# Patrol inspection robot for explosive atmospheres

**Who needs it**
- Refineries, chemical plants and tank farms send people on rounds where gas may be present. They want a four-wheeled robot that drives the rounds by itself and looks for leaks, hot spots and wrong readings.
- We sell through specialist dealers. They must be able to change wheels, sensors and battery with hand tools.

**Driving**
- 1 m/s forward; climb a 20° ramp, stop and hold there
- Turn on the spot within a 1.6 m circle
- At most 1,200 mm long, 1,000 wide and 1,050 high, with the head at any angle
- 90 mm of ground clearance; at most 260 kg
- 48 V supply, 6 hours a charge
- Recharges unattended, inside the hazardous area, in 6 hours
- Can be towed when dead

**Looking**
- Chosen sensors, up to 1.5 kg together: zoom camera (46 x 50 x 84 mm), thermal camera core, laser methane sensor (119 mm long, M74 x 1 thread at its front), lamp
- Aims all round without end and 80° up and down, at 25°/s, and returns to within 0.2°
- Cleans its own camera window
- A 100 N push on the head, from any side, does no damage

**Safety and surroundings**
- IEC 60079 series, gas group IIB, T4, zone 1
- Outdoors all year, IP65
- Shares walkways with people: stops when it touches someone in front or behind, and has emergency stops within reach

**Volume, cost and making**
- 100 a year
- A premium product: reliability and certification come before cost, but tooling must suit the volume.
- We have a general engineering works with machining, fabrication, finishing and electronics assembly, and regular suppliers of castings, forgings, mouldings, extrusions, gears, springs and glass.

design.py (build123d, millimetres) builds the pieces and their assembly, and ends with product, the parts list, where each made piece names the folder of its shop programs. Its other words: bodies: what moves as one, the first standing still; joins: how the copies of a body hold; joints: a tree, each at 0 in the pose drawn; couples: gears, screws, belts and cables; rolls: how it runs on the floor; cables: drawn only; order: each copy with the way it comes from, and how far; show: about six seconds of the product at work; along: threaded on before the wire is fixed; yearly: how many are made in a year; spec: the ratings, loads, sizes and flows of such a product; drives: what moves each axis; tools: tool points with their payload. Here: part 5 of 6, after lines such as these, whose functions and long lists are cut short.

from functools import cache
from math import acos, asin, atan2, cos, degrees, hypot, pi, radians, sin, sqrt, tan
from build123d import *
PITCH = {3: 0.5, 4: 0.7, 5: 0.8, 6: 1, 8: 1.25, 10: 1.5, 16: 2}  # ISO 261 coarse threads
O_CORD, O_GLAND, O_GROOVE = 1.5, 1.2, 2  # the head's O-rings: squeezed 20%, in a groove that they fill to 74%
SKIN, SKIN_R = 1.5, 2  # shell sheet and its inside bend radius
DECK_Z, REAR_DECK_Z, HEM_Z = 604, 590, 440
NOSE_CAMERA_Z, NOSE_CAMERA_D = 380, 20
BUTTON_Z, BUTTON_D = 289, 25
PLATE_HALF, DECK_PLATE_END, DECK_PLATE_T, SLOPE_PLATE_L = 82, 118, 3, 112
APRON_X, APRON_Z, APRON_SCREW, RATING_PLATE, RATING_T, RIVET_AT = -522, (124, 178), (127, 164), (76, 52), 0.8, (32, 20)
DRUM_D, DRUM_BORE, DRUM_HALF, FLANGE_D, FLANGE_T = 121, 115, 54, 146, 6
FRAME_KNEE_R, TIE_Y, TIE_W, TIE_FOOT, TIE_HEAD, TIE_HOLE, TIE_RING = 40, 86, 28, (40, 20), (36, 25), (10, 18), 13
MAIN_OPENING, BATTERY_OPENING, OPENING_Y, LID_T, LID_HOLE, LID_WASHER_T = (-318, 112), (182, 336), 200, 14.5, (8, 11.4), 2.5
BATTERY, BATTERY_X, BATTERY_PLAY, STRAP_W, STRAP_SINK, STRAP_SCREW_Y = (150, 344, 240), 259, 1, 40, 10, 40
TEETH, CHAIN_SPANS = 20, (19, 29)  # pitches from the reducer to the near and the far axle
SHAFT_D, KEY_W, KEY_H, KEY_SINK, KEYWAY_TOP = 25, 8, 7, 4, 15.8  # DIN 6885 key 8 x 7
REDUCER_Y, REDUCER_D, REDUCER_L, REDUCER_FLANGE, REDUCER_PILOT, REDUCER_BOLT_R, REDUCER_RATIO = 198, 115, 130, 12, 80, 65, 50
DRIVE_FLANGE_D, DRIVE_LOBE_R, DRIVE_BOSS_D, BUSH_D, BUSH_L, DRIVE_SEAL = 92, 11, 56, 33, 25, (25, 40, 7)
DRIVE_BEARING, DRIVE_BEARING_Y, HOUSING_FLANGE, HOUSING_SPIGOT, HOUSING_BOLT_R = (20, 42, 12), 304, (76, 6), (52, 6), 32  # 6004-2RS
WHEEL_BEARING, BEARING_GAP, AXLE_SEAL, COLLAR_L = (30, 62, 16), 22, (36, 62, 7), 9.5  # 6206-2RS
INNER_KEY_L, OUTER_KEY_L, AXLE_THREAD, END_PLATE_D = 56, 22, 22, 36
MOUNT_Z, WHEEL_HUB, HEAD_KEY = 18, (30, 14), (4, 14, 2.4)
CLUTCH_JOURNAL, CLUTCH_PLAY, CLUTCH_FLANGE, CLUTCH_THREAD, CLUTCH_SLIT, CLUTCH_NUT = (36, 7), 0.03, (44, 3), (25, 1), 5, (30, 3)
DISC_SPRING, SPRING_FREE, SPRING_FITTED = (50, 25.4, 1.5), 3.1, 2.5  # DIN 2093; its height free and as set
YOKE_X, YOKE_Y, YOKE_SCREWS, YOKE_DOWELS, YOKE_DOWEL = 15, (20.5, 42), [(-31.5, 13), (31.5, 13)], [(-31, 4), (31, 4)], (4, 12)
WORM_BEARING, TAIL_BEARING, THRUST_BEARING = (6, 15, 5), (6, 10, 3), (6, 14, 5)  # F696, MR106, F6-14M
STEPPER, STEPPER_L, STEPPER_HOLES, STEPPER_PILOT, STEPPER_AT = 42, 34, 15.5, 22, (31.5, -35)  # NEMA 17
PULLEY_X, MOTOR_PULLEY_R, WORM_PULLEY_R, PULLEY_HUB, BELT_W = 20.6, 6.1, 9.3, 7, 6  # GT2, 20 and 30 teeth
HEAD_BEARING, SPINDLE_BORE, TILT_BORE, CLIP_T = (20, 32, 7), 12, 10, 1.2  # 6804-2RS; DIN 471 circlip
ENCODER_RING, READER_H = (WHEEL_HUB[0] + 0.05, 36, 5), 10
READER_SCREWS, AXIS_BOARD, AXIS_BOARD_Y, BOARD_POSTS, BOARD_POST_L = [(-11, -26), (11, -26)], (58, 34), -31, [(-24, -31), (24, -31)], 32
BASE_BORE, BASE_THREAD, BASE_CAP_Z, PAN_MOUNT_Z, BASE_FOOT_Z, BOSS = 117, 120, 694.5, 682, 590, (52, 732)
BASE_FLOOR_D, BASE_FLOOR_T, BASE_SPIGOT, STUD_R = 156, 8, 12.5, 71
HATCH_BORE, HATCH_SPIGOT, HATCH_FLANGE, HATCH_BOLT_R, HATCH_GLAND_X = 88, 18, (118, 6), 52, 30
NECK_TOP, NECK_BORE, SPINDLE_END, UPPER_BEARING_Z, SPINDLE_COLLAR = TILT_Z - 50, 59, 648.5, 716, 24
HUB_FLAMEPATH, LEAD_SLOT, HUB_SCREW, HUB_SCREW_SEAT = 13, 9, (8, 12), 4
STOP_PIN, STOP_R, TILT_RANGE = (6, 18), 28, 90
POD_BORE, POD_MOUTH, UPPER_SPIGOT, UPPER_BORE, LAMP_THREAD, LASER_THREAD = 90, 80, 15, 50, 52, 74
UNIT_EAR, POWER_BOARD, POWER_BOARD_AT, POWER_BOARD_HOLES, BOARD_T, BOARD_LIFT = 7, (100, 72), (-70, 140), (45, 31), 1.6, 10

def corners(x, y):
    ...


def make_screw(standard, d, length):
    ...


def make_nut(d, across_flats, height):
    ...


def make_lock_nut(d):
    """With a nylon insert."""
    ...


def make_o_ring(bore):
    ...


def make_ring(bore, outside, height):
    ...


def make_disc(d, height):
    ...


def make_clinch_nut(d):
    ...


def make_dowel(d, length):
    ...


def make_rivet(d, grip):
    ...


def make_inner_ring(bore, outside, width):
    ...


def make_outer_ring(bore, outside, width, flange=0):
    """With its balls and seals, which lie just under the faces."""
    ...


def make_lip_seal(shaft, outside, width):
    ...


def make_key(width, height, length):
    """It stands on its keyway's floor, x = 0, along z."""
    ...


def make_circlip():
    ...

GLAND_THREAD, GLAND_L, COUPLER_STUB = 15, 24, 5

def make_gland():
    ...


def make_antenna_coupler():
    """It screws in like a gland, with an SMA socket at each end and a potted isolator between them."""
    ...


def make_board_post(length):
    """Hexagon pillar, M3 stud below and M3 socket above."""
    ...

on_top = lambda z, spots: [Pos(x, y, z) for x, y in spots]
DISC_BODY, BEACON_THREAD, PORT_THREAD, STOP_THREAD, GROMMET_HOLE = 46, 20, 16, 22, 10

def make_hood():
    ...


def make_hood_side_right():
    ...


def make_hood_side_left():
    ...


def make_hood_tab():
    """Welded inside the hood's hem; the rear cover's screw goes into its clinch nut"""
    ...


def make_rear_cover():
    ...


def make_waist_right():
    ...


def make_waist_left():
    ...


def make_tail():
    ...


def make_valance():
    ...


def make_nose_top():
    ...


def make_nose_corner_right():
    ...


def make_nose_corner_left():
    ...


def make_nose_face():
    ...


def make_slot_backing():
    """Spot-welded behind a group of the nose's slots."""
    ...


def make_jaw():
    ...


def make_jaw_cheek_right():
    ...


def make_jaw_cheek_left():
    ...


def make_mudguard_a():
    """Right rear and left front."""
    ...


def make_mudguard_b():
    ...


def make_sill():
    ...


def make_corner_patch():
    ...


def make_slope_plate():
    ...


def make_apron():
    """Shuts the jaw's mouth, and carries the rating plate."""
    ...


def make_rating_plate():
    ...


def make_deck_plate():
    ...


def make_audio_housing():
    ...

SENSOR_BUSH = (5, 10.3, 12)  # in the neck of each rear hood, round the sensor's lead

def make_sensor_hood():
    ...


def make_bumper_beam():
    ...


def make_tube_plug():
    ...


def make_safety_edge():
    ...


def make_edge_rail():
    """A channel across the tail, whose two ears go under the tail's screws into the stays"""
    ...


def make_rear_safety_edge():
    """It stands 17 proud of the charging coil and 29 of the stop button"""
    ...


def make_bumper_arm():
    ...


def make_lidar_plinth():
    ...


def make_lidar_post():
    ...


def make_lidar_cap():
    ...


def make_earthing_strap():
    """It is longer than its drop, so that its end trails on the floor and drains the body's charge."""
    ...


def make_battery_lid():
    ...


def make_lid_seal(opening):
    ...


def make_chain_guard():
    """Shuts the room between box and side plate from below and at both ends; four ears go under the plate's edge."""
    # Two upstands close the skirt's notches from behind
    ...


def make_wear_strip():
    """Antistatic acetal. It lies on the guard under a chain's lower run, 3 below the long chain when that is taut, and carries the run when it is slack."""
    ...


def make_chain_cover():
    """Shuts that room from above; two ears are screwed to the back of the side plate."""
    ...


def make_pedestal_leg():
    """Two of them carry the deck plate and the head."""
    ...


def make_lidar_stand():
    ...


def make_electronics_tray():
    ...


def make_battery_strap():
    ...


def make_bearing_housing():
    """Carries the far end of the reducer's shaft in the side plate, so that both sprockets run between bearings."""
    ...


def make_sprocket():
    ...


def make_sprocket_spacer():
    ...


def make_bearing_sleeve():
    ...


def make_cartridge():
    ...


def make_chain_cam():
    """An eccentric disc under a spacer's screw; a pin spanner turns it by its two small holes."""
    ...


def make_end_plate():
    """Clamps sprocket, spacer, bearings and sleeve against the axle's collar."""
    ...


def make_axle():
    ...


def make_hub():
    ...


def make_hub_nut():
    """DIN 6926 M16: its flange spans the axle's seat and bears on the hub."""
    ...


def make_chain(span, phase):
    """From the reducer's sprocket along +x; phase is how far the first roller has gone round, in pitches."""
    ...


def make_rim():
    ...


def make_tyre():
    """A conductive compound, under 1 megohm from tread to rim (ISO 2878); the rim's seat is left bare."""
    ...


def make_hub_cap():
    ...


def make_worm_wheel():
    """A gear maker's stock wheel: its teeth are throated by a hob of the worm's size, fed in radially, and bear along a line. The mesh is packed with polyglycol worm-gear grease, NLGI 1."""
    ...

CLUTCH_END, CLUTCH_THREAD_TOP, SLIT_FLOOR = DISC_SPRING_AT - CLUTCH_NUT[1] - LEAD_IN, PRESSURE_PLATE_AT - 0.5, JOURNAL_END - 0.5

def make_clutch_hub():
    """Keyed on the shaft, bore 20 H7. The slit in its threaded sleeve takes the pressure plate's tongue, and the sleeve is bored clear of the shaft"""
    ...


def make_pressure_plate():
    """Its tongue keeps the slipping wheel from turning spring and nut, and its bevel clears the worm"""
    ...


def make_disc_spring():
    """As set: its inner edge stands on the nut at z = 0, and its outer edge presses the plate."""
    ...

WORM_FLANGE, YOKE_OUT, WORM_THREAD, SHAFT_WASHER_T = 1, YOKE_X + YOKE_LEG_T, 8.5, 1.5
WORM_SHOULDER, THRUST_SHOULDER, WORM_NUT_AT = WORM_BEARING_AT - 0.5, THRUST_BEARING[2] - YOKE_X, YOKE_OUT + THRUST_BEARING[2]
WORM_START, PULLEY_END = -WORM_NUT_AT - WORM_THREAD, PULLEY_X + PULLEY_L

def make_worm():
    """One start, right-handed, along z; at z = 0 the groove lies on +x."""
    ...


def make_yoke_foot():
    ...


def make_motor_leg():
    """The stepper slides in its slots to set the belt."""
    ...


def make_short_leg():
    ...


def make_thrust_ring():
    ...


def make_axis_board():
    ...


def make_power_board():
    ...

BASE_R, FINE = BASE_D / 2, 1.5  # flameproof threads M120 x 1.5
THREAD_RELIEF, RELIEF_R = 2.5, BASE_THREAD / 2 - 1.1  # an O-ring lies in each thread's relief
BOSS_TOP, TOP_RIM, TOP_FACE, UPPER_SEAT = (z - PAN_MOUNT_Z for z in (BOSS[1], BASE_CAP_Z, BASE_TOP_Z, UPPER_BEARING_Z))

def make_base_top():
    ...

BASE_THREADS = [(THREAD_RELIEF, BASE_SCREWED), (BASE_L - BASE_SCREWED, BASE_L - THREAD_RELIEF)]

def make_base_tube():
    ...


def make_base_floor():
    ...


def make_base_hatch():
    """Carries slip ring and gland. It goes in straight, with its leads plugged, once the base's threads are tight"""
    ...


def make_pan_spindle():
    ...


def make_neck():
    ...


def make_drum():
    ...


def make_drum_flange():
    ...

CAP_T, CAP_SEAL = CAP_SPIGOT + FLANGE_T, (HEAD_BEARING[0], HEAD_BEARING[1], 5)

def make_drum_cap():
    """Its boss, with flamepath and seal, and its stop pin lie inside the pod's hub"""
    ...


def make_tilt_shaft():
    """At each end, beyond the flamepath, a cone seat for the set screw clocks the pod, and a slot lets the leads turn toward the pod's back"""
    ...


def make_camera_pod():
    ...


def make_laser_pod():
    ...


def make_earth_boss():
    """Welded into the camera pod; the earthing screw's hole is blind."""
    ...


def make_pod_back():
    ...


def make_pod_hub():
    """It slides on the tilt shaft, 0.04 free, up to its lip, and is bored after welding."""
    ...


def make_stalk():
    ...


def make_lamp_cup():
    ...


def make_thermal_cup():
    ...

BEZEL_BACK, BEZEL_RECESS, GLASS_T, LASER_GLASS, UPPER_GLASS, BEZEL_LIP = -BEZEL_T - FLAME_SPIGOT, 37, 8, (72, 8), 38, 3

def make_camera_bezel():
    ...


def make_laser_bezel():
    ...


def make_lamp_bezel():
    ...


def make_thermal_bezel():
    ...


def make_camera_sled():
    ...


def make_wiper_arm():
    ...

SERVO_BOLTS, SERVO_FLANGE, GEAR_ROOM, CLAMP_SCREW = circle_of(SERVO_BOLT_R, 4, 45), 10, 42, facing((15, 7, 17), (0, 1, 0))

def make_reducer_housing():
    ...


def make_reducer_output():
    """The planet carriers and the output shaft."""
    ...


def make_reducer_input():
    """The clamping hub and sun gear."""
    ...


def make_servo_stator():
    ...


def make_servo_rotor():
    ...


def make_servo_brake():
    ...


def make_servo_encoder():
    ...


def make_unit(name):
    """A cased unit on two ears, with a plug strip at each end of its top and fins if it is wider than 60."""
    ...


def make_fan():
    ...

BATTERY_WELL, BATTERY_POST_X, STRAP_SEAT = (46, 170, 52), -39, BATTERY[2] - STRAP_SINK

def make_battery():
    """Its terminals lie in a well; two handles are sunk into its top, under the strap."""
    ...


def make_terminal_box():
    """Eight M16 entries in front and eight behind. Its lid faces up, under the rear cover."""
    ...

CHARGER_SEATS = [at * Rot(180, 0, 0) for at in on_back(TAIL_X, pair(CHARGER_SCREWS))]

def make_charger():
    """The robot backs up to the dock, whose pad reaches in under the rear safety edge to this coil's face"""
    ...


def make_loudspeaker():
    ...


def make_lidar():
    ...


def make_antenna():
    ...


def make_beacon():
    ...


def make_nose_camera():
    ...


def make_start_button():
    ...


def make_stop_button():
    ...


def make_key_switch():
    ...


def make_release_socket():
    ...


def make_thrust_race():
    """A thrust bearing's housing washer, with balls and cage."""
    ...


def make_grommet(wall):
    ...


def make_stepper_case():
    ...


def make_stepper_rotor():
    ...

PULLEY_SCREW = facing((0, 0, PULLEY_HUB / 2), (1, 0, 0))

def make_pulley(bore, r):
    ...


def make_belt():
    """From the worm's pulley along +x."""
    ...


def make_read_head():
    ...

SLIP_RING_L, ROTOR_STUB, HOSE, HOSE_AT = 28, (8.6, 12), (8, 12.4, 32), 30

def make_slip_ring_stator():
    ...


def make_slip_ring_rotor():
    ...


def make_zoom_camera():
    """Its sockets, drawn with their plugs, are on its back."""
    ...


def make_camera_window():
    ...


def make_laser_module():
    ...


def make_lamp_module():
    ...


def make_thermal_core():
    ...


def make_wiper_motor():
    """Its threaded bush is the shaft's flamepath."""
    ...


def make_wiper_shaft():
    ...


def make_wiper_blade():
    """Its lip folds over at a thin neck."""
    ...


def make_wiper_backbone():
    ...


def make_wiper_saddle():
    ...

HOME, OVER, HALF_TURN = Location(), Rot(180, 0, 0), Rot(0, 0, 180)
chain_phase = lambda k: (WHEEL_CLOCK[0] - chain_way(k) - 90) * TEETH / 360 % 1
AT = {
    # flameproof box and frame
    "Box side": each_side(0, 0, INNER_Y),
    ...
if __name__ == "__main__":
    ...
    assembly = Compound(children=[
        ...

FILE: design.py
        HOME * make_battery_lid(),  # Battery lid-1
        HOME * make_lid_seal(MAIN_OPENING),  # Main lid seal-1
        HOME * make_lid_seal(BATTERY_OPENING),  # Battery lid seal-1
        *[at * make_screw("ISO4762", 8, 25) for at in AT["Main lid screw"]],  # Main lid screw
        *[at * make_screw("ISO4762", 8, 25) for at in AT["Battery lid screw"]],  # Battery lid screw
        *[at * make_screw("ISO4762", 10, 30) for at in AT["Tie screw"]],  # Tie screw
        *[at * make_ring(8.7, 16.6, LID_WASHER_T) for at in AT["Lid washer"]],  # Lid washer
        *[at * make_ring(10.7, 21, LID_WASHER_T) for at in AT["Tie washer"]],  # Tie washer
        *[at * make_o_ring(TIE_RING) for at in AT["Tie O-ring"]],  # Tie O-ring
        *[at * make_pedestal_leg() for at in AT["Pedestal leg"]],  # Pedestal leg
        *[at * make_clinch_nut(5) for at in AT["Pedestal clinch nut"]],  # Pedestal clinch nut
        HOME * make_lidar_stand(),  # Lidar stand-1
        *[at * make_screw("ISO4762", 5, 10) for at in AT["Foot screw"]],  # Foot screw
        *[at * make_lip_seal(*DRIVE_SEAL) for at in AT["Drive seal"]],  # Drive seal
        *[at * make_reducer_housing() for at in AT["Reducer housing"]],  # Reducer housing
        *[at * make_reducer_output() for at in AT["Reducer output"]],  # Reducer output
        *[at * make_reducer_input() for at in AT["Reducer input"]],  # Reducer input
        *[at * make_screw("ISO4762", 5, 20) for at in AT["Clamp screw"]],  # Clamp screw
        *[at * make_servo_stator() for at in AT["Servo stator"]],  # Servo stator
        *[at * make_servo_rotor() for at in AT["Servo rotor"]],  # Servo rotor
        *[at * make_servo_brake() for at in AT["Servo brake"]],  # Servo brake
        *[at * make_servo_encoder() for at in AT["Servo encoder"]],  # Servo encoder
        *[at * make_screw("ISO4762", 6, 20) for at in AT["Servo screw"]],  # Servo screw
        *[at * make_screw("ISO4762", 8, 25) for at in AT["Reducer screw"]],  # Reducer screw
        *[at * make_bearing_housing() for at in AT["Bearing housing"]],  # Bearing housing
        *[at * make_screw("ISO7380", 5, 12) for at in AT["Housing screw"]],  # Housing screw
        *[at * make_outer_ring(*DRIVE_BEARING) for at in AT["Drive bearing outer ring"]],  # Drive bearing outer ring
        *[at * make_inner_ring(*DRIVE_BEARING) for at in AT["Drive bearing inner ring"]],  # Drive bearing inner ring
        *[at * make_key(KEY_W, KEY_H, INNER_KEY_L) for at in AT["Drive key"]],  # Drive key
        *[at * make_sprocket() for at in AT["Drive sprocket"]],  # Drive sprocket
        *[at * make_screw("ISO4026", 6, 10) for at in AT["Sprocket set screw"]],  # Sprocket set screw
        *[at * make_chain(CHAIN_SPANS[0], chain_phase(0)) for at in AT["Short chain"]],  # Short chain
        *[at * make_chain(CHAIN_SPANS[1], chain_phase(1)) for at in AT["Long chain"]],  # Long chain
        *[at * make_chain_cam() for at in AT["Chain cam"]],  # Chain cam
        *[at * make_screw("ISO7380", 10, 30) for at in AT["Cam screw"]],  # Cam screw
        *[at * make_chain_guard() for at in AT["Chain guard"]],  # Chain guard
        *[at * make_screw("ISO7380", 4, 10) for at in AT["Chain guard screw"]],  # Chain guard screw
        *[at * make_wear_strip() for at in AT["Wear strip"]],  # Wear strip
        *[at * make_screw("ISO7380", 4, 10) for at in AT["Wear strip screw"]],  # Wear strip screw
        *[at * make_chain_cover() for at in AT["Chain cover"]],  # Chain cover
        *[at * make_screw("ISO7380", 4, 8) for at in AT["Chain cover screw"]],  # Chain cover screw
        *[at * make_cartridge() for at in AT["Cartridge"]],  # Cartridge
        *[at * make_outer_ring(*WHEEL_BEARING) for at in AT["Wheel bearing outer ring"]],  # Wheel bearing outer ring
        *[at * make_inner_ring(*WHEEL_BEARING) for at in AT["Wheel bearing inner ring"]],  # Wheel bearing inner ring
        *[at * make_bearing_sleeve() for at in AT["Bearing sleeve"]],  # Bearing sleeve
        *[at * make_axle() for at in AT["Axle"]],  # Axle
        *[at * make_lip_seal(*AXLE_SEAL) for at in AT["Axle seal"]],  # Axle seal
        *[at * make_ring(8.4, 16, 1.6) for at in AT["Cartridge washer"]],  # Cartridge washer
        *[at * make_screw("ISO4762", 8, 20) for at in AT["Cartridge screw"]],  # Cartridge screw
        *[at * make_key(KEY_W, KEY_H, INNER_KEY_L) for at in AT["Axle key"]],  # Axle key
        *[at * make_sprocket() for at in AT["Axle sprocket"]],  # Axle sprocket
        *[at * make_sprocket_spacer() for at in AT["Sprocket spacer"]],  # Sprocket spacer
        *[at * make_end_plate() for at in AT["End plate"]],  # End plate
        *[at * make_screw("ISO10642", 10, 25) for at in AT["End screw"]],  # End screw
        *[at * make_key(KEY_W, KEY_H, OUTER_KEY_L) for at in AT["Hub key"]],  # Hub key
        *[at * make_hub() for at in AT["Hub"]],  # Hub
        *[at * make_hub_nut() for at in AT["Hub nut"]],  # Hub nut
        *[at * make_rim() for at in AT["Rim"]],  # Rim
        *[at * make_tyre() for at in AT["Tyre"]],  # Tyre
        *[at * make_ring(10.5, 20, 2) for at in AT["Wheel washer"]],  # Wheel washer
        *[at * make_screw("ISO4017", 10, 25) for at in AT["Wheel bolt"]],  # Wheel bolt
        *[at * make_hub_cap() for at in AT["Hub cap"]],  # Hub cap
        HOME * make_electronics_tray(),  # Electronics tray-1
        HOME * make_battery_strap(),  # Battery strap-1
        *[at * make_screw("ISO4762", 6, 10) for at in AT["Tray screw"]],  # Tray screw
        *[at * make_screw("ISO4762", 6, 10) for at in AT["Strap screw"]],  # Strap screw
        *[at * make_unit("Servo drive") for at in AT["Servo drive"]],  # Servo drive
        *[at * make_unit("Contactor") for at in AT["Contactor"]],  # Contactor
        *[at * make_unit("Main fuse") for at in AT["Main fuse"]],  # Main fuse
        *[at * make_unit("Branch fuse") for at in AT["Branch fuse"]],  # Branch fuse
        *[at * make_unit("Computer") for at in AT["Computer"]],  # Computer
        *[at * make_unit("Converter") for at in AT["Converter"]],  # Converter
        *[at * make_unit("Safety relay") for at in AT["Safety relay"]],  # Safety relay
        *[at * make_unit("Release relay") for at in AT["Release relay"]],  # Release relay
        *[at * make_unit("Router") for at in AT["Router"]],  # Router
        *[at * make_unit("Inertial unit") for at in AT["Inertial unit"]],  # Inertial unit
        *[at * make_unit("Barrier") for at in AT["Barrier"]],  # Barrier
        *[at * make_fan() for at in AT["Fan"]],  # Fan
        *[at * make_screw("ISO4762", 4, 30) for at in AT["Fan screw"]],  # Fan screw
        *[at * make_lock_nut(6) for at in AT["Floor nut"]],  # Floor nut
        *[at * make_clinch_nut(4) for at in AT["Tray clinch nut"]],  # Tray clinch nut
        *[at * make_screw("ISO4762", 4, 8) for at in AT["Unit screw"]],  # Unit screw
        *[at * make_power_board() for at in AT["Power board"]],  # Power board
        *[at * make_board_post(BOARD_LIFT) for at in AT["Power board post"]],  # Power board post
        *[at * make_screw("ISO4762", 3, 6) for at in AT["Power board screw"]],  # Power board screw
        *[at * make_battery() for at in AT["Battery"]],  # Battery
        *[at * make_gland() for at in AT["Partition gland"]],  # Partition gland
        *[at * make_gland() for at in AT["Wall gland"]],  # Wall gland
        *[at * make_antenna_coupler() for at in AT["Antenna coupler"]],  # Antenna coupler
        *[at * make_terminal_box() for at in AT["Terminal box"]],  # Terminal box
        HOME * make_charger(),  # Charging receiver-1
        *[at * make_screw("ISO7380", 6, 10) for at in AT["Receiver screw"]],  # Receiver screw
        HOME * make_earthing_strap(),  # Earthing strap-1
        *[at * make_ring(6.4, 12, 1.6) for at in AT["Earthing strap washer"]],  # Earthing strap washer
        *[at * make_screw("ISO4762", 6, 12) for at in AT["Earthing strap screw"]],  # Earthing strap screw
        HOME * make_apron(),  # Apron-1
        *[at * make_rating_plate() for at in AT["Rating plate"]],  # Rating plate
        *[at * make_rivet(3, RATING_T + SKIN) for at in AT["Rivet"]],  # Rivet
        *[at * make_screw("ISO7380", 5, 8) for at in AT["Apron screw"]],  # Apron screw
        *[at * make_lidar_plinth() for at in AT["Lidar plinth"]],  # Lidar plinth
        *[at * make_lidar_post() for at in AT["Lidar post"]],  # Lidar post
        *[at * make_lidar_cap() for at in AT["Lidar cap"]],  # Lidar cap
        *[at * make_lidar() for at in AT["Lidar"]],  # Lidar
        *[at * make_screw("ISO4762", 6, 20) for at in AT["Lidar screw"]],  # Lidar screw
        *[at * make_screw("ISO4762", 4, 25) for at in AT["Post screw"]],  # Post screw
        *[at * make_screw("ISO10642", 4, 20) for at in AT["Lidar cap screw"]],  # Lidar cap screw
        *[at * make_screw("ISO4762", 5, 12) for at in AT["Plinth screw"]],  # Plinth screw
        HOME * make_hood(),  # Hood-1
        HOME * make_hood_side_left(),  # Hood side left-1
        HOME * make_hood_side_right(),  # Hood side right-1
        HOME * make_rear_cover(),  # Rear cover-1
        HOME * make_waist_left(),  # Waist left-1
        HOME * make_waist_right(),  # Waist right-1
        HOME * make_tail(),  # Tail-1
        HOME * make_nose_top(),  # Nose top-1
        HOME * make_nose_corner_left(),  # Nose corner left-1
        HOME * make_nose_corner_right(),  # Nose corner right-1
        HOME * make_nose_face(),  # Nose face-1
        HOME * make_jaw(),  # Jaw-1
        HOME * make_jaw_cheek_left(),  # Jaw cheek left-1
        HOME * make_jaw_cheek_right(),  # Jaw cheek right-1
        HOME * make_valance(),  # Valance-1
        *[at * make_slot_backing() for at in AT["Slot backing"]],  # Slot backing
        *[at * make_hood_tab() for at in AT["Hood tab"]],  # Hood tab
        *[at * make_clinch_nut(6) for at in AT["Tab clinch nut"]],  # Tab clinch nut
        *[at * make_mudguard_a() for at in AT["Mudguard A"]],  # Mudguard A
        *[at * make_mudguard_b() for at in AT["Mudguard B"]],  # Mudguard B
        *[at * make_sill() for at in AT["Sill"]],  # Sill
        *[at * make_screw("ISO7380", 5, 8) for at in AT["Waist screw"]],  # Waist screw
        *[at * make_screw("ISO7380", 5, 8) for at in AT["Guard screw"]],  # Guard screw
        *[at * make_screw("ISO7380", 5, 8) for at in AT["Jaw screw"]],  # Jaw screw
        *[at * make_screw("ISO7380", 5, 8) for at in AT["Nose screw"]],  # Nose screw
        *[at * make_screw("ISO7380", 5, 10) for at in AT["Tail screw"]],  # Tail screw
        *[at * make_screw("ISO7380", 6, 10) for at in AT["Bonnet screw"]],  # Bonnet screw
        *[at * make_clinch_nut(6) for at in AT["Bonnet clinch nut"]],  # Bonnet clinch nut
        *[at * make_screw("ISO7380", 6, 8) for at in AT["Cover screw"]],  # Cover screw
        *[at * make_screw("ISO7380", 5, 8) for at in AT["Cover rear screw"]],  # Cover rear screw
        *[at * make_clinch_nut(5) for at in AT["Tail clinch nut"]],  # Tail clinch nut
        *[at * make_corner_patch() for at in AT["Corner patch"]],  # Corner patch
        *[at * make_slope_plate() for at in AT["Slope plate"]],  # Slope plate
        *[at * make_screw("ISO7380", 3, 10) for at in AT["Slope plate screw"]],  # Slope plate screw
        *[at * make_lock_nut(3) for at in AT["Slope plate nut"]],  # Slope plate nut
        *[at * make_antenna() for at in AT["Bonnet antenna"]],  # Bonnet antenna
        *[at * make_antenna() for at in AT["Rear antenna"]],  # Rear antenna
        *[at * make_beacon() for at in AT["Beacon"]],  # Beacon
        *[at * make_nut(BEACON_THREAD, 24, 3) for at in AT["Beacon nut"]],  # Beacon nut
        *[at * make_nose_camera() for at in AT["Nose camera"]],  # Nose camera
        *[at * make_nut(NOSE_CAMERA_D, 24, 3) for at in AT["Nose camera nut"]],  # Nose camera nut
        *[at * make_start_button() for at in AT["Start button"]],  # Start button
        *[at * make_nut(BUTTON_D, 29, 3) for at in AT["Start button nut"]],  # Start button nut
        *[at * make_stop_button() for at in AT["Stop button"]],  # Stop button
        *[at * make_nut(STOP_THREAD, 27, 3) for at in AT["Stop button nut"]],  # Stop button nut
        *[at * make_key_switch() for at in AT["Key switch"]],  # Key switch
        *[at * make_nut(STOP_THREAD, 27, 3) for at in AT["Key switch nut"]],  # Key switch nut
        *[at * make_release_socket() for at in AT["Release socket"]],  # Release socket
        *[at * make_nut(STOP_THREAD, 27, 3) for at in AT["Release socket nut"]],  # Release socket nut
        *[at * make_sensor_hood() for at in AT["Sensor hood"]],  # Sensor hood
        *[at * make_nut(PORT_THREAD, 20, 7) for at in AT["Sensor hood nut"]],  # Sensor hood nut
        *[at * make_disc(27.8, 14) for at in AT["Ultrasonic sensor"]],  # Ultrasonic sensor
        *[at * make_grommet(SKIN) for at in AT["Grommet"]],  # Grommet
        *[at * make_grommet(SKIN) for at in AT["Tail grommet"]],  # Tail grommet
        *[at * make_ring(*SENSOR_BUSH) for at in AT["Sensor bush"]],  # Sensor bush
        HOME * make_bumper_beam(),  # Bumper beam-1
        *[at * make_bumper_arm() for at in AT["Bumper arm"]],  # Bumper arm
        HOME * make_safety_edge(),  # Safety edge-1
        *[at * make_tube_plug() for at in AT["Tube plug"]],  # Tube plug
        *[at * make_screw("ISO4762", 8, 20) for at in AT["Bumper bolt"]],  # Bumper bolt
        *[at * make_lock_nut(8) for at in AT["Bumper nut"]],  # Bumper nut
        HOME * make_edge_rail(),  # Edge rail-1
        HOME * make_rear_safety_edge(),  # Rear safety edge-1
        HOME * make_deck_plate(),  # Deck plate-1
        *[at * make_screw("ISO7380", 5, 10) for at in AT["Deck screw"]],  # Deck screw
        *[at * make_disc(6, 35) for at in AT["Deck stud"]],  # Deck stud
        *[at * make_ring(6.4, 12, DECK_Z - BASE_FOOT_Z) for at in AT["Deck spacer"]],  # Deck spacer
        *[at * make_lock_nut(6) for at in AT["Deck nut"]],  # Deck nut
        *[at * make_grommet(DECK_PLATE_T) for at in AT["Deck grommet"]],  # Deck grommet
        *[at * make_audio_housing() for at in AT["Audio housing"]],  # Audio housing
        *[at * make_loudspeaker() for at in AT["Loudspeaker"]],  # Loudspeaker
        *[at * make_screw("ISO4762", 4, 10) for at in AT["Audio screw"]],  # Audio screw
        *[at * make_base_floor() for at in AT["Base floor"]],  # Base floor
        *[at * make_base_tube() for at in AT["Base tube"]],  # Base tube
        *[at * make_base_top() for at in AT["Base top"]],  # Base top
        *[at * make_o_ring(BASE_THREAD - 2) for at in AT["Base O-ring"]],  # Base O-ring
        *[at * make_base_hatch() for at in AT["Base hatch"]],  # Base hatch
        *[at * make_o_ring(HATCH_BORE - 2 * O_CORD) for at in AT["Hatch O-ring"]],  # Hatch O-ring
        *[at * make_screw("ISO4762", 6, 16) for at in AT["Hatch screw"]],  # Hatch screw
        *[at * make_gland() for at in AT["Head gland"]],  # Head gland
        *[at * make_slip_ring_stator() for at in AT["Slip ring stator"]],  # Slip ring stator
        *[at * make_slip_ring_rotor() for at in AT["Slip ring rotor"]],  # Slip ring rotor
        *[at * make_ring(*HOSE) for at in AT["Coupling hose"]],  # Coupling hose
        *[at * make_screw("ISO4762", 3, 8) for at in AT["Slip ring screw"]],  # Slip ring screw
        *[at * make_outer_ring(*HEAD_BEARING) for at in AT["Head bearing outer ring"]],  # Head bearing outer ring
        *[at * make_inner_ring(*HEAD_BEARING) for at in AT["Head bearing inner ring"]],  # Head bearing inner ring
        *[at * make_lip_seal(SPINDLE_COLLAR, HEAD_BEARING[1], 5) for at in AT["Pan seal"]],  # Pan seal
        *[at * make_worm_wheel() for at in AT["Worm wheel"]],  # Worm wheel
        *[at * make_clutch_hub() for at in AT["Clutch hub"]],  # Clutch hub
        *[at * make_pressure_plate() for at in AT["Pressure plate"]],  # Pressure plate
        *[at * make_disc_spring() for at in AT["Disc spring"]],  # Disc spring
        *[at * make_nut(CLUTCH_THREAD[0], *CLUTCH_NUT) for at in AT["Clutch nut"]],  # Clutch nut
        *[at * make_thrust_ring() for at in AT["Thrust ring"]],  # Thrust ring
        *[at * make_key(HEAD_KEY[0], HEAD_KEY[0], HEAD_KEY[1]) for at in AT["Wheel key"]],  # Wheel key
        *[at * make_circlip() for at in AT["Circlip"]],  # Circlip
        *[at * make_ring(*ENCODER_RING) for at in AT["Encoder ring"]],  # Encoder ring
        *[at * make_read_head() for at in AT["Read head"]],  # Read head
        *[at * make_screw("ISO4762", 3, 16) for at in AT["Read head screw"]],  # Read head screw
        *[at * make_yoke_foot() for at in AT["Yoke foot"]],  # Yoke foot
        *[at * make_motor_leg() for at in AT["Motor leg"]],  # Motor leg
        *[at * make_short_leg() for at in AT["Short leg"]],  # Short leg
        *[at * make_screw("ISO4762", 5, 12) for at in AT["Yoke screw"]],  # Yoke screw
        *[at * make_dowel(*YOKE_DOWEL) for at in AT["Yoke dowel"]],  # Yoke dowel
        *[at * make_worm() for at in AT["Worm"]],  # Worm
        *[at * make_outer_ring(*WORM_BEARING, WORM_FLANGE) for at in AT["Worm bearing outer ring"]],  # Worm bearing outer ring
        *[at * make_inner_ring(*WORM_BEARING) for at in AT["Worm bearing inner ring"]],  # Worm bearing inner ring
        *[at * make_outer_ring(*TAIL_BEARING) for at in AT["Tail bearing outer ring"]],  # Tail bearing outer ring
        *[at * make_inner_ring(*TAIL_BEARING) for at in AT["Tail bearing inner ring"]],  # Tail bearing inner ring
        *[at * make_thrust_race() for at in AT["Thrust bearing race"]],  # Thrust bearing race
        *[at * make_ring(THRUST_BEARING[0], THRUST_BEARING[1] - 0.2, SHAFT_WASHER_T) for at in AT["Thrust bearing washer"]],  # Thrust bearing washer
        *[at * make_lock_nut(6) for at in AT["Worm nut"]],  # Worm nut
        *[at * make_stepper_case() for at in AT["Stepper case"]],  # Stepper case
        *[at * make_stepper_rotor() for at in AT["Stepper rotor"]],  # Stepper rotor
        *[at * make_screw("ISO4762", 3, 8) for at in AT["Stepper screw"]],  # Stepper screw
        *[at * make_pulley(6, WORM_PULLEY_R) for at in AT["Worm pulley"]],  # Worm pulley
        *[at * make_pulley(5, MOTOR_PULLEY_R) for at in AT["Motor pulley"]],  # Motor pulley
        *[at * make_screw("ISO4026", 3, 6) for at in AT["Pulley set screw"]],  # Pulley set screw
        *[at * make_belt() for at in AT["Belt"]],  # Belt
        *[at * make_board_post(BOARD_POST_L) for at in AT["Axis board post"]],  # Axis board post
        *[at * make_axis_board() for at in AT["Axis board"]],  # Axis board
        *[at * make_screw("ISO4762", 3, 6) for at in AT["Axis board screw"]],  # Axis board screw
        *[at * make_pan_spindle() for at in AT["Pan spindle"]],  # Pan spindle
        *[at * make_neck() for at in AT["Neck"]],  # Neck
        *[at * make_drum() for at in AT["Drum"]],  # Drum
        *[at * make_drum_flange() for at in AT["Drum flange"]],  # Drum flange
        *[at * make_drum_cap() for at in AT["Drum cap"]],  # Drum cap
        *[at * make_o_ring(DRUM_BORE - 2 * O_CORD) for at in AT["Cap O-ring"]],  # Cap O-ring
        *[at * make_dowel(*STOP_PIN) for at in AT["Cap stop pin"]],  # Cap stop pin
        *[at * make_screw("ISO7380", 5, 12) for at in AT["Drum screw"]],  # Drum screw
        *[at * make_lip_seal(*CAP_SEAL) for at in AT["Tilt seal"]],  # Tilt seal
        *[at * make_tilt_shaft() for at in AT["Tilt shaft"]],  # Tilt shaft
        *[at * make_camera_pod() for at in AT["Camera pod"]],  # Camera pod
        *[at * make_laser_pod() for at in AT["Laser pod"]],  # Laser pod
        *[at * make_pod_back() for at in AT["Pod back"]],  # Pod back
        *[at * make_earth_boss() for at in AT["Earth boss"]],  # Earth boss
        *[at * make_screw("ISO7380", 4, 6) for at in AT["Earth screw"]],  # Earth screw
        *[at * make_pod_hub() for at in AT["Pod hub"]],  # Pod hub
        *[at * make_dowel(*STOP_PIN) for at in AT["Hub stop pin"]],  # Hub stop pin
        *[at * make_o_ring(HEAD_BEARING[0]) for at in AT["Hub O-ring"]],  # Hub O-ring
        *[at * make_screw("ISO4027", *HUB_SCREW) for at in AT["Hub set screw"]],  # Hub set screw
        *[at * make_stalk() for at in AT["Stalk"]],  # Stalk
        *[at * make_lamp_cup() for at in AT["Lamp cup"]],  # Lamp cup
        *[at * make_thermal_cup() for at in AT["Thermal cup"]],  # Thermal cup
        *[at * make_camera_bezel() for at in AT["Camera bezel"]],  # Camera bezel
        *[at * make_laser_bezel() for at in AT["Laser bezel"]],  # Laser bezel
        *[at * make_lamp_bezel() for at in AT["Lamp bezel"]],  # Lamp bezel
        *[at * make_thermal_bezel() for at in AT["Thermal bezel"]],  # Thermal bezel
        *[at * make_o_ring(POD_MOUTH - 2 * O_CORD) for at in AT["Pod O-ring"]],  # Pod O-ring
        *[at * make_o_ring(UPPER_BORE) for at in AT["Cup O-ring"]],  # Cup O-ring
        *[at * make_screw("ISO10642", 3, 14) for at in AT["Bezel screw"]],  # Bezel screw
        *[at * make_screw("ISO10642", 3, 12) for at in AT["Thermal bezel screw"]],  # Thermal bezel screw
        *[at * make_screw("ISO4762", 3, 10) for at in AT["Module screw"]],  # Module screw
        *[at * make_screw("ISO10642", 3, 6) for at in AT["Plug screw"]],  # Plug screw
        *[at * make_camera_window() for at in AT["Camera window"]],  # Camera window
        *[at * make_disc(*LASER_GLASS) for at in AT["Laser window"]],  # Laser window
        *[at * make_disc(UPPER_GLASS, GLASS_T) for at in AT["Lamp window"]],  # Lamp window
        *[at * make_disc(UPPER_GLASS, GLASS_T) for at in AT["Thermal window"]],  # Thermal window
        *[at * make_camera_sled() for at in AT["Camera sled"]],  # Camera sled

        *[at * make_zoom_camera() for at in AT["Zoom camera"]],  # Zoom camera
        *[at * make_screw("ISO7380", 3, 6) for at in AT["Camera screw"]],  # Camera screw
        *[at * make_screw("ISO7380", 3, 6) for at in AT["Sled screw"]],  # Sled screw
        *[at * make_laser_module() for at in AT["Methane laser"]],  # Methane laser
        *[at * make_lamp_module() for at in AT["Lamp"]],  # Lamp
        *[at * make_thermal_core() for at in AT["Thermal core"]],  # Thermal core
        *[at * make_wiper_motor() for at in AT["Wiper motor"]],  # Wiper motor
        *[at * make_wiper_shaft() for at in AT["Wiper shaft"]],  # Wiper shaft
        *[at * make_wiper_arm() for at in AT["Wiper arm"]],  # Wiper arm
        *[at * make_wiper_blade() for at in AT["Wiper blade"]],  # Wiper blade
        *[at * make_wiper_backbone() for at in AT["Wiper backbone"]],  # Wiper backbone
        *[at * make_wiper_saddle() for at in AT["Wiper saddle"]],  # Wiper saddle
        *[at * make_lock_nut(3) for at in AT["Wiper nut"]],  # Wiper nut
    ])

# ================================================================ the product: materials and bought parts
S235, S355, C45, CHROME_MOLY, BRONZE = "mild steel S235", "structural steel S355", "steel C45", "alloy steel 42CrMo4", "phosphor bronze"
A356, ACRYLIC, ACETAL, TYRE_RUBBER = "aluminium A356", "acrylic", "acetal (POM)", "rubber NR"  # acetal and tyre rubber in their carbon-filled, antistatic grades
SS304, SS303, SS301, ALUMINIUM, ALUMINIUM_SHEET = "stainless steel 304", "stainless steel 303", "stainless spring steel 301", "aluminium 6061-T6", "aluminium 5052-H32"
ORANGE, BLACK, GUARD, RUBBER = "#e8560e paint", "#1c1b1d paint", "#29262d paint", "black rubber"
MIRROR, SATIN, STAINLESS, ANODISED, BLACK_ANODISED, ZINC, DARK = "polished stainless steel", "stainless steel", "stainless steel", "aluminium", "black anodised aluminium", "zinc steel", "blackened steel"
REDUCER = "planetary reducer 50:1, size 120, 200 N m, square flange, shaft 25 x 118 with a journal of 20"
SERVO_MOTOR = "brushless servo motor 48 V 750 W 3000 rpm, with 24 V spring brake of 3.2 N m and 2500-line encoder"
STEPPER_MOTOR, WIPER_MOTOR = "stepper motor NEMA 17 x 34, 24 V 1.2 A, 0.28 N m", "sealed gear motor 12 mm, 24 V 1 W, 0.3 N m, with position switch"
SLIP_RING, WIPER_BLADE = "capsule slip ring, 12 ways, 24 V 2 A, with Ethernet", "wiper blade, 48 long, with necked lip, backbone and pivoting saddle"
THRUST_UNIT, EX_GLAND = "thrust ball bearing F6-14M", "flameproof barrier gland M16 x 1.5, Ex db IIB"

made = lambda folder, material, finish, **words: {"folder": folder, "material": material, "finish": finish, **words}
bought = lambda name, finish, grams, **words: {"bought": name, "finish": finish, "grams": grams, **words}
point = lambda at, x=0, y=0, z=0: [round(v, 4) for v in (at * Pos(x, y, z)).position]
axis = lambda at, x=0, y=0, z=1: [round(v, 6) for v in (at * Pos(x, y, z)).position - at.position]
thread = lambda male, d, pitch, start, end: {"male": male, "d": d, "pitch": pitch, "from": [0, 0, start], "to": [0, 0, end]}
tapped = lambda d, places, depth: [{"male": False, "d": d, "pitch": PITCH[d], "from": point(at), "to": point(at, z=-depth)} for at in places]
post_threads = lambda length: [thread(True, 3, 0.5, 0, -5), thread(False, 3, 0.5, length, length - 7)]

pieces = {
    # flameproof box and frame
    "Box tub": made("box_tub", S355, BLACK),
    "Box side": made("box_side", S355, BLACK),
    "Partition": made("partition", S355, BLACK),
    "Box top": made("box_top", S355, BLACK),
    "Box frame": made("box_frame", S355, BLACK),
    "Lid tie": made("lid_tie", S355, BLACK),
    "Tie head": made("tie_head", S355, BLACK),
    "End rib": made("end_rib", S355, BLACK),
    "Partition rib": made("partition_rib", S355, BLACK),
    "Side rib": made("side_rib", S355, BLACK),
    "Battery rail": made("battery_rail", S355, BLACK),
    "Gland boss": made("gland_boss", S235, BLACK),
    "Floor stud": bought("weld stud ISO 13918 PT M6 x 12", "steel", 2.7, material=S235, threads=[thread(True, 6, 1, 1, 12)]),
    "Lug": made("lug", S235, BLACK),
    "Drive flange": made("drive_flange", S355, BLACK),
    "Spacer": made("spacer", S235, BLACK),
    "Horn left": made("horn_left", S355, BLACK),
    "Horn right": made("horn_right", S355, BLACK),
    "Tail stay left": made("tail_stay_left", S355, BLACK),
    "Tail stay right": made("tail_stay_right", S355, BLACK),
    "Tow eye": made("tow_eye", S355, BLACK),
    "Horn clinch nut": {"bought": "CLINCH M5", "finish": ZINC},
    "Stay clinch nut": {"bought": "CLINCH M5", "finish": ZINC},
    "Flamepath bush": made("flamepath_bush", BRONZE, "bronze"),
    "Side plate left": made("side_plate_left", ALUMINIUM, BLACK),
    "Side plate right": made("side_plate_right", ALUMINIUM, BLACK),
    "Spacer screw": {"bought": "ISO7380 M10x25", "finish": DARK},
    "Main lid": made("main_lid", ALUMINIUM, ANODISED),
    "Battery lid": made("battery_lid", ALUMINIUM, ANODISED),
    "Main lid seal": bought("NBR O-ring 530 x 3", RUBBER, 15, material="rubber NBR"),
    "Battery lid seal": bought("NBR O-ring 355 x 3", RUBBER, 10, material="rubber NBR"),
    "Main lid screw": {"bought": "ISO4762 M8x25", "finish": ZINC, "material": CHROME_MOLY},  # class 12.9, zinc flake, like the next two
    "Battery lid screw": {"bought": "ISO4762 M8x25", "finish": ZINC, "material": CHROME_MOLY},
    "Tie screw": {"bought": "ISO4762 M10x30", "finish": ZINC, "material": CHROME_MOLY},
    "Lid washer": bought("hardened wedge-locking washer pair 8.7 x 16.6 x 2.5", ZINC, 2.8),
    "Tie washer": bought("hardened wedge-locking washer pair 10.7 x 21 x 2.5", ZINC, 4.4),
    "Tie O-ring": {"bought": "ORING 13x1.5", "finish": RUBBER},
    "Pedestal leg": made("pedestal_leg", S355, BLACK),
    "Pedestal clinch nut": {"bought": "CLINCH M5", "finish": ZINC},
    "Lidar stand": made("lidar_stand", ALUMINIUM_SHEET, BLACK),
    "Foot screw": {"bought": "ISO4762 M5x10", "finish": STAINLESS},
    # wheel drives
    "Drive seal": bought("NBR lip seal 25 x 40 x 7", RUBBER, 9, material="rubber NBR"),
    "Reducer housing": bought(REDUCER, "dark grey paint", 4300, threads=tapped(6, on_top(14 - REDUCER_L, SERVO_BOLTS), 14)),
    "Reducer output": bought(REDUCER, "steel", 2600),
    "Reducer input": bought(REDUCER, "steel", 400, threads=tapped(5, [CLAMP_SCREW * Pos(0, 0, -7.75)], 16)),
    "Clamp screw": {"bought": "ISO4762 M5x20", "finish": DARK},
    "Servo stator": bought(SERVO_MOTOR, BLACK, 2000),
    "Servo rotor": bought(SERVO_MOTOR, "steel", 750),
    "Servo brake": bought(SERVO_MOTOR, "aluminium", 750),
    "Servo encoder": bought(SERVO_MOTOR, "#b02018 plastic", 120),
    "Servo screw": {"bought": "ISO4762 M6x20", "finish": STAINLESS},
    "Reducer screw": {"bought": "ISO4762 M8x25", "finish": STAINLESS},
    "Bearing housing": made("bearing_housing", ALUMINIUM, ANODISED),
    "Housing screw": {"bought": "ISO7380 M5x12", "finish": STAINLESS},
    "Drive bearing outer ring": {"bought": "BEARING 6004", "finish": "steel"},
    "Drive bearing inner ring": {"bought": "BEARING 6004", "finish": "steel"},
    "Drive key": bought("parallel key DIN 6885 A 8 x 7 x 56", "steel", 24),
    "Drive sprocket": made("sprocket", C45, ZINC),
    "Sprocket set screw": {"bought": "ISO4026 M6x10", "finish": STAINLESS},
    "Short chain": bought("roller chain 08B-1, 58 links", "blackened steel", 510),
    "Long chain": bought("roller chain 08B-1, 78 links", "blackened steel", 690),
    "Chain cam": made("chain_cam", S355, DARK),
    "Cam screw": {"bought": "ISO7380 M10x30", "finish": DARK},
    "Chain guard": made("chain_guard", ALUMINIUM_SHEET, BLACK),
    "Chain guard screw": {"bought": "ISO7380 M4x10", "finish": DARK},
    "Wear strip": made("wear_strip", ACETAL, "black plastic"),
    "Wear strip screw": {"bought": "ISO7380 M4x10", "finish": DARK},
    "Chain cover": made("chain_cover", ALUMINIUM_SHEET, BLACK),
    "Chain cover screw": {"bought": "ISO7380 M4x8", "finish": DARK},
    # axles and wheels
    "Cartridge": made("cartridge", ALUMINIUM, BLACK_ANODISED),
    "Wheel bearing outer ring": bought("ball bearing 6206-2RS", "steel", 130),
    "Wheel bearing inner ring": bought("ball bearing 6206-2RS", "steel", 70),
    "Bearing sleeve": made("bearing_sleeve", S235, "blackened steel"),
    "Axle": made("axle", CHROME_MOLY, "blackened steel"),
    "Axle seal": bought("NBR lip seal 36 x 62 x 7", RUBBER, 20, material="rubber NBR"),
    "Cartridge washer": {"bought": "ISO7089 M8", "finish": DARK},
    "Cartridge screw": {"bought": "ISO4762 M8x20", "finish": DARK},
    "Axle key": bought("parallel key DIN 6885 A 8 x 7 x 56", "steel", 24),
    "Axle sprocket": made("sprocket", C45, ZINC),
    "Sprocket spacer": made("sprocket_spacer", ALUMINIUM, ANODISED),
    "End plate": made("end_plate", S235, ZINC),
    "End screw": {"bought": "ISO10642 M10x25", "finish": STAINLESS},
    "Hub key": bought("parallel key DIN 6885 A 8 x 7 x 22", "steel", 9),
    "Hub": made("hub", C45, "blackened steel"),
    "Hub nut": bought("nylon-insert flange lock nut DIN 6926 M16", ZINC, 52, threads=[thread(False, 16, 2, 0, 19)]),
    "Rim": made("rim", A356, "polished aluminium", inside=BLACK),
    "Tyre": made("tyre", TYRE_RUBBER, RUBBER),
    "Wheel washer": {"bought": "ISO7089 M10", "finish": DARK},
    "Wheel bolt": {"bought": "ISO4017 M10x25", "finish": DARK},
    "Hub cap": made("hub_cap", ALUMINIUM, "polished aluminium"),
    # electrics in and on the box
    "Electronics tray": made("electronics_tray", ALUMINIUM_SHEET, "aluminium"),
    "Battery strap": made("battery_strap", S235, ZINC),
    "Tray screw": {"bought": "ISO4762 M6x10", "finish": STAINLESS},
    "Strap screw": {"bought": "ISO4762 M6x10", "finish": STAINLESS},
    "Servo drive": bought("servo drive 48 V 750 W, 20 A, 45 A peak, CAN, brake output, with safe torque off, safe direction and safely limited speed", BLACK, 550),
    "Contactor": bought("two-pole DC contactor 48 V 100 A, coil 24 V 2 W", "grey plastic", 350),
    "Main fuse": bought("fuse block with 80 A and 10 A fuses and minus bar, 80 V DC", "black plastic", 80),
    "Branch fuse": bought("fuse block with two 32 A fuses and minus bar, 80 V DC", "black plastic", 70),
    "Computer": bought("fanless industrial computer 24 V 40 W", "dark grey paint", 1400),
    "Converter": bought("DC-DC converter 48 V to 24 V 300 W", "aluminium", 450),
    "Safety relay": bought("configurable safety relay 24 V 4 W: five two-channel inputs, eight safe outputs, two 6 A contacts, CAN", "yellow plastic", 280),
    "Release relay": bought("relay module with three force-guided changeover contacts 6 A, coil 24 V 1 W", "grey plastic", 90),
    "Router": bought("Ethernet switch and 5G Wi-Fi router with RS-485 port, 24 V 10 W", "#28508c paint", 350),
    "Inertial unit": bought("inertial measurement unit 24 V 1 W, CAN", "#b02018 paint", 50),
    "Barrier": bought("intrinsic-safety isolator [Ex ia] IIB, 24 V 15 W, for switches and safety edges (SIL 2), sensors, lamp and Ethernet", "#3a7bc8 plastic", 320),
    "Fan": bought("fan 60 x 25, 24 V 2 W", "black plastic", 60),
    "Fan screw": {"bought": "ISO4762 M4x30", "finish": STAINLESS},
    "Floor nut": {"bought": "ISO7040 M6", "finish": ZINC},
    "Tray clinch nut": {"bought": "CLINCH M4", "finish": ZINC},
    "Unit screw": {"bought": "ISO4762 M4x8", "finish": STAINLESS},
    "Power board": made("power_board", "FR4", "green"),
    "Power board post": bought("hexagon pillar M3 x 10, male-female", "brass", 2, threads=post_threads(BOARD_LIFT)),
    "Power board screw": {"bought": "ISO4762 M3x6", "finish": STAINLESS},
    "Battery": bought("LiFePO4 battery 48 V 50 Ah with handles, its own fuses (16 A on the charge input), protection, management, thermistors and a key input fed from its own cells", "#24406e paint", 25000,
                      threads=tapped(6, on_top(STRAP_SEAT, [(0, s * STRAP_SCREW_Y) for s in (-1, 1)]), 14)),
    "Partition gland": bought(EX_GLAND, "nickel", 55, threads=[thread(True, 16, FINE, 0, -GLAND_THREAD)]),
    "Wall gland": bought(EX_GLAND, "nickel", 55, threads=[thread(True, 16, FINE, 0, -GLAND_THREAD)]),
    "Antenna coupler": bought("flameproof isolating antenna coupler M16 x 1.5, coaxial 50 ohm, 0.7 to 6 GHz, Ex db mb [ia] IIB", STAINLESS, 75, threads=[thread(True, 16, FINE, 0, -GLAND_THREAD)]),
    "Terminal box": bought("Ex eb and Ex ia terminal block 60 V 20 A in its box, with sixteen M16 entries, the spare ones plugged", "grey paint", 900),
    "Charging receiver": bought("potted wireless charging receiver 54 V 10 A, Ex mb IIB T4", BLACK, 2200, threads=tapped(6, CHARGER_SEATS, 12)),
    "Receiver screw": {"bought": "ISO7380 M6x10", "finish": STAINLESS},
    "Earthing strap": bought("conductive rubber earthing strap, 25 wide, 4 thick, under 10 kilohm", RUBBER, 25, material="rubber NBR"),
    "Earthing strap washer": {"bought": "ISO7089 M6", "finish": STAINLESS},
    "Earthing strap screw": {"bought": "ISO4762 M6x12", "finish": STAINLESS},
    "Apron": made("apron", ALUMINIUM_SHEET, BLACK),
    "Rating plate": made("rating_plate", SS304, STAINLESS),
    "Rivet": {"bought": "RIVET 3x2.3", "finish": ANODISED},
    "Apron screw": {"bought": "ISO7380 M5x8", "finish": DARK},
    # lidar
    "Lidar plinth": made("lidar_plinth", ALUMINIUM, GUARD),
    "Lidar post": made("lidar_post", ALUMINIUM, GUARD),
    "Lidar cap": made("lidar_cap", ALUMINIUM, GUARD),
    "Lidar": bought("flameproof 16-line lidar 24 V 10 W, Ethernet, Ex db op is IIB T4", "#0c0c0e plastic", 870, threads=tapped(6, [OVER], 10)),
    "Lidar screw": {"bought": "ISO4762 M6x20", "finish": STAINLESS},
    "Post screw": {"bought": "ISO4762 M4x25", "finish": STAINLESS},
    "Lidar cap screw": {"bought": "ISO10642 M4x20", "finish": DARK},
    "Plinth screw": {"bought": "ISO4762 M5x12", "finish": STAINLESS},
    # shell
    "Hood": made("hood", ALUMINIUM_SHEET, ORANGE),
    "Hood side left": made("hood_side_left", ALUMINIUM_SHEET, ORANGE),
    "Hood side right": made("hood_side_right", ALUMINIUM_SHEET, ORANGE),
    "Rear cover": made("rear_cover", ALUMINIUM_SHEET, ORANGE),
    "Waist left": made("waist_left", ALUMINIUM_SHEET, ORANGE),
    "Waist right": made("waist_right", ALUMINIUM_SHEET, ORANGE),
    "Tail": made("tail", ALUMINIUM_SHEET, ORANGE),
    "Nose top": made("nose_top", ALUMINIUM_SHEET, ORANGE),
    "Nose corner left": made("nose_corner_left", ALUMINIUM_SHEET, ORANGE),
    "Nose corner right": made("nose_corner_right", ALUMINIUM_SHEET, ORANGE),
    "Nose face": made("nose_face", ALUMINIUM_SHEET, ORANGE),
    "Jaw": made("jaw", ALUMINIUM_SHEET, BLACK),
    "Jaw cheek left": made("jaw_cheek_left", ALUMINIUM_SHEET, BLACK),
    "Jaw cheek right": made("jaw_cheek_right", ALUMINIUM_SHEET, BLACK),
    "Valance": made("valance", ALUMINIUM_SHEET, BLACK),
    "Slot backing": made("slot_backing", ALUMINIUM_SHEET, ORANGE),
    "Hood tab": made("hood_tab", ALUMINIUM_SHEET, ORANGE),
    "Tab clinch nut": {"bought": "CLINCH M6", "finish": ZINC},
    "Mudguard A": made("mudguard_a", ALUMINIUM_SHEET, GUARD),
    "Mudguard B": made("mudguard_b", ALUMINIUM_SHEET, GUARD),
    "Sill": made("sill", ALUMINIUM_SHEET, GUARD),
    "Waist screw": {"bought": "ISO7380 M5x8", "finish": STAINLESS},
    "Guard screw": {"bought": "ISO7380 M5x8", "finish": DARK},
    "Jaw screw": {"bought": "ISO7380 M5x8", "finish": DARK},
    "Nose screw": {"bought": "ISO7380 M5x8", "finish": STAINLESS},
    "Tail screw": {"bought": "ISO7380 M5x10", "finish": STAINLESS},
    "Bonnet screw": {"bought": "ISO7380 M6x10", "finish": DARK},
    "Bonnet clinch nut": {"bought": "CLINCH M6", "finish": ZINC},
    "Cover screw": {"bought": "ISO7380 M6x8", "finish": DARK},
    "Cover rear screw": {"bought": "ISO7380 M5x8", "finish": STAINLESS},
    "Tail clinch nut": {"bought": "CLINCH M5", "finish": ZINC},
    "Corner patch": made("corner_patch", ACRYLIC, "white plastic"),
    "Slope plate": made("slope_plate", ACRYLIC, "#343a48 plastic"),
    "Slope plate screw": {"bought": "ISO7380 M3x10", "finish": STAINLESS},
    "Slope plate nut": {"bought": "ISO10511 M3", "finish": STAINLESS},
    "Bonnet antenna": bought("flush adhesive antenna, Wi-Fi, passive, simple apparatus for an Ex ia port", "#9a9a96 plastic", 35),
    "Rear antenna": bought("flush adhesive antenna, 5G, passive, simple apparatus for an Ex ia port", "#55565c plastic", 35),
    "Beacon": bought("LED status lamp 24 V 0.5 W, M20, Ex ia IIB T4", "clear", 40, threads=[thread(True, BEACON_THREAD, 1, 0, -14)]),
    "Beacon nut": bought("panel nut for the beacon", "nickel", 6, threads=[thread(False, BEACON_THREAD, 1, 0, 3)]),
    "Nose camera": bought("panel camera 12 V 2 W, M20, Ex ia IIB T4", "#202228 plastic", 50, threads=[thread(True, NOSE_CAMERA_D, 1, 0, -30)]),
    "Nose camera nut": bought("panel nut for the nose camera", "nickel", 6, threads=[thread(False, NOSE_CAMERA_D, 1, 0, 3)]),
    "Start button": bought("lit push button 24 V, M25, Ex ia IIB T4", "#b8cce4 plastic", 45, threads=[thread(True, BUTTON_D, 1, 0, -28)]),
    "Start button nut": bought("panel nut for the start button", "nickel", 6, threads=[thread(False, BUTTON_D, 1, 0, 3)]),
    "Stop button": bought("emergency stop mushroom button 24 V, two contacts, M22, Ex ia IIB T4", "red plastic", 70, threads=[thread(True, STOP_THREAD, 1, 0, -34)]),
    "Stop button nut": bought("panel nut for the stop button", "nickel", 6, threads=[thread(False, STOP_THREAD, 1, 0, 3)]),
    "Key switch": bought("key switch 60 V 1 A with potted lead, M22, Ex db IIB T4", "nickel", 55, threads=[thread(True, STOP_THREAD, 1, 0, -34)]),
    "Key switch nut": bought("panel nut for the key switch", "nickel", 6, threads=[thread(False, STOP_THREAD, 1, 0, 3)]),
    "Release socket": bought("interlocked socket 24 V 2 A with cap, M22, Ex db eb IIB T4", "nickel", 80, threads=[thread(True, STOP_THREAD, 1, 0, -34)]),
    "Release socket nut": bought("panel nut for the release socket", "nickel", 6, threads=[thread(False, STOP_THREAD, 1, 0, 3)]),
    "Sensor hood": made("sensor_hood", ALUMINIUM, GUARD, threads=[thread(True, PORT_THREAD, 1, -2, -10)]),
    "Sensor hood nut": bought("panel nut M16 x 1", "nickel", 8, threads=[thread(False, PORT_THREAD, 1, 0, 7)]),
    "Ultrasonic sensor": bought("ultrasonic range sensor 12 V 0.5 W, Ex ia IIB T4", "black plastic", 20),
    "Grommet": bought("rubber grommet 10 x 5", RUBBER, 1, material="rubber EPDM"),
    "Tail grommet": bought("rubber grommet 10 x 5", RUBBER, 1, material="rubber EPDM"),
    "Sensor bush": bought("rubber cable bush, bore 5, for a 10 hole, 12 long", RUBBER, 1, material="rubber EPDM"),
    "Bumper beam": made("bumper_beam", S235, BLACK),
    "Bumper arm": made("bumper_arm", S235, BLACK),
    "Safety edge": bought("pressure-sensitive safety edge 30 x 27 with end caps, 24 V, antistatic, Ex ia IIB T4", "#26262a rubber", 450, material="rubber EPDM"),
    "Tube plug": bought("ribbed plug for square tube 25 x 25 x 2", "black plastic", 4, material="LDPE"),
    "Bumper bolt": {"bought": "ISO4762 M8x20", "finish": DARK},
    "Bumper nut": {"bought": "ISO7040 M8", "finish": ZINC},
    "Edge rail": made("edge_rail", ALUMINIUM_SHEET, BLACK),
    "Rear safety edge": bought("pressure-sensitive safety edge 30 x 27 with end caps, 550 long, 24 V, antistatic, Ex ia IIB T4", "#26262a rubber", 285, material="rubber EPDM"),
    # head: base
    "Deck plate": made("deck_plate", S355, GUARD),
    "Deck screw": {"bought": "ISO7380 M5x10", "finish": DARK},
    "Deck stud": {"bought": "STUD M6x35", "finish": DARK},
    "Deck spacer": bought("spacer sleeve 6.4 x 12 x 14", STAINLESS, 9),
    "Deck nut": {"bought": "ISO7040 M6", "finish": STAINLESS},
    "Deck grommet": bought("rubber grommet 10 x 5 for 3 mm plate", RUBBER, 1, material="rubber EPDM"),
    "Audio housing": made("audio_housing", ALUMINIUM, GUARD),
    "Loudspeaker": bought("weatherproof loudspeaker and microphone module 12 V 3 W, Ethernet, Ex ia IIB T4", "black plastic", 60),
    "Audio screw": {"bought": "ISO4762 M4x10", "finish": STAINLESS},
    "Base floor": made("base_floor", ALUMINIUM, ANODISED, threads=[thread(True, BASE_THREAD, FINE, THREAD_RELIEF, BASE_SPIGOT)]),
    "Base tube": made("base_tube", SS304, MIRROR, threads=[thread(False, BASE_THREAD, FINE, *ends) for ends in BASE_THREADS]),
    "Base top": made("base_top", SS304, MIRROR, threads=[thread(True, BASE_THREAD, FINE, 0, TOP_RIM - THREAD_RELIEF)]),
    "Base O-ring": {"bought": "ORING 118x1.5", "finish": RUBBER},
    "Base hatch": made("base_hatch", ALUMINIUM, ANODISED),
    "Hatch O-ring": {"bought": "ORING 85x1.5", "finish": RUBBER},
    "Hatch screw": {"bought": "ISO4762 M6x16", "finish": STAINLESS},
    "Head gland": bought(EX_GLAND, "nickel", 55, threads=[thread(True, 16, FINE, 0, -GLAND_THREAD)]),
    "Slip ring stator": bought(SLIP_RING, "black plastic", 35),
    "Slip ring rotor": bought(SLIP_RING, "brass", 10),
    "Coupling hose": bought("silicone hose, bore 8, wall 2.2, 32 long", "white rubber", 2.6, material="silicone"),
    "Slip ring screw": {"bought": "ISO4762 M3x8", "finish": STAINLESS},
    "Head bearing outer ring": {"bought": "BEARING 6804", "finish": "steel"},
    "Head bearing inner ring": {"bought": "BEARING 6804", "finish": "steel"},
    "Pan seal": bought("NBR lip seal 24 x 32 x 5", RUBBER, 3, material="rubber NBR"),
    # head: worm drives, pan first
    "Worm wheel": bought("throated worm wheel, module 0.8, 60 teeth, right hand, CuSn12Ni, without hub, plain bore 36 H7, both faces fine-turned", "bronze", 57, material=BRONZE),
    "Clutch hub": made("clutch_hub", C45, DARK, threads=[thread(True, *CLUTCH_THREAD, CLUTCH_END, CLUTCH_THREAD_TOP)]),
    "Pressure plate": made("pressure_plate", C45, DARK),
    "Disc spring": bought(f"disc spring DIN 2093 50 x 25.4 x 1.5, {SPRING_FREE} mm free, 1680 N at {SPRING_FITTED} mm", DARK, 17, material="spring steel"),
    "Clutch nut": bought("thin hexagon nut M25 x 1, 30 across flats, 3 high, A2", STAINLESS, 7, threads=[thread(False, *CLUTCH_THREAD, 0, CLUTCH_NUT[1])]),
    "Thrust ring": made("thrust_ring", SS303, STAINLESS),
    "Wheel key": bought("parallel key DIN 6885 A 4 x 4 x 14", "steel", 2),
    "Circlip": bought("circlip DIN 471 20 x 1.2", "blackened steel", 1.3),
    "Encoder ring": bought("magnetic code ring 30 x 36, 14 bit", "dark grey plastic", 9),
    "Read head": bought("absolute encoder read head 5 V, 14 bit", "black plastic", 6),
    "Read head screw": {"bought": "ISO4762 M3x16", "finish": STAINLESS},
    "Yoke foot": made("yoke_foot", S355, ZINC),
    "Motor leg": made("motor_leg", S355, ZINC),
    "Short leg": made("short_leg", S355, ZINC),
    "Yoke screw": {"bought": "ISO4762 M5x12", "finish": STAINLESS},
    "Yoke dowel": {"bought": "ISO2338 4x12", "finish": "steel"},
    "Worm": made("worm", CHROME_MOLY, "steel", threads=[thread(True, 6, 1, WORM_START, 1 - WORM_NUT_AT)]),
    "Worm bearing outer ring": bought("flanged ball bearing F696-ZZ", "steel", 3),
    "Worm bearing inner ring": bought("flanged ball bearing F696-ZZ", "steel", 1.3),
    "Tail bearing outer ring": bought("ball bearing MR106-ZZ", "steel", 0.5),
    "Tail bearing inner ring": bought("ball bearing MR106-ZZ", "steel", 0.3),
    "Thrust bearing race": bought(THRUST_UNIT, "steel", 2.2),
    "Thrust bearing washer": bought(THRUST_UNIT, "steel", 1.3),
    "Worm nut": {"bought": "ISO7040 M6", "finish": STAINLESS},
    "Stepper case": bought(STEPPER_MOTOR, BLACK, 170, threads=tapped(3, on_top(0, corners(STEPPER_HOLES, STEPPER_HOLES)), 6)),
    "Stepper rotor": bought(STEPPER_MOTOR, "steel", 60),
    "Stepper screw": {"bought": "ISO4762 M3x8", "finish": STAINLESS},
    "Worm pulley": bought("timing pulley GT2, 30 teeth, bore 6", "aluminium", 10, threads=tapped(3, [PULLEY_SCREW * Pos(0, 0, 9)], 6)),
    "Motor pulley": bought("timing pulley GT2, 20 teeth, bore 5", "aluminium", 6, threads=tapped(3, [PULLEY_SCREW * Pos(0, 0, 8.5)], 6)),
    "Pulley set screw": {"bought": "ISO4026 M3x6", "finish": STAINLESS},
    "Belt": bought("timing belt GT2 120 x 6", RUBBER, 1, material="rubber CR"),
    "Axis board post": bought("hexagon pillar M3 x 32, male-female", "brass", 6, threads=post_threads(BOARD_POST_L)),
    "Axis board": made("axis_board", "FR4", "green"),
    "Axis board screw": {"bought": "ISO4762 M3x6", "finish": STAINLESS},
    # head: drum
    "Pan spindle": made("pan_spindle", SS304, STAINLESS),
    "Neck": made("neck", SS304, MIRROR),
    "Drum": made("drum", SS304, MIRROR),
    "Drum flange": made("drum_flange", SS304, MIRROR),
    "Drum cap": made("drum_cap", SS304, MIRROR),
    "Cap O-ring": {"bought": "ORING 112x1.5", "finish": RUBBER},
    "Cap stop pin": {"bought": "ISO2338 6x18", "finish": STAINLESS},
    "Drum screw": {"bought": "ISO7380 M5x12", "finish": STAINLESS},
    "Tilt seal": bought("NBR lip seal 20 x 32 x 5", RUBBER, 3, material="rubber NBR"),
    "Tilt shaft": made("tilt_shaft", SS304, STAINLESS),
    # head: pods
    "Camera pod": made("camera_pod", SS304, MIRROR),
    "Laser pod": made("laser_pod", SS304, MIRROR),
    "Pod back": made("pod_back", SS304, MIRROR),
    "Earth boss": made("earth_boss", SS304, MIRROR),
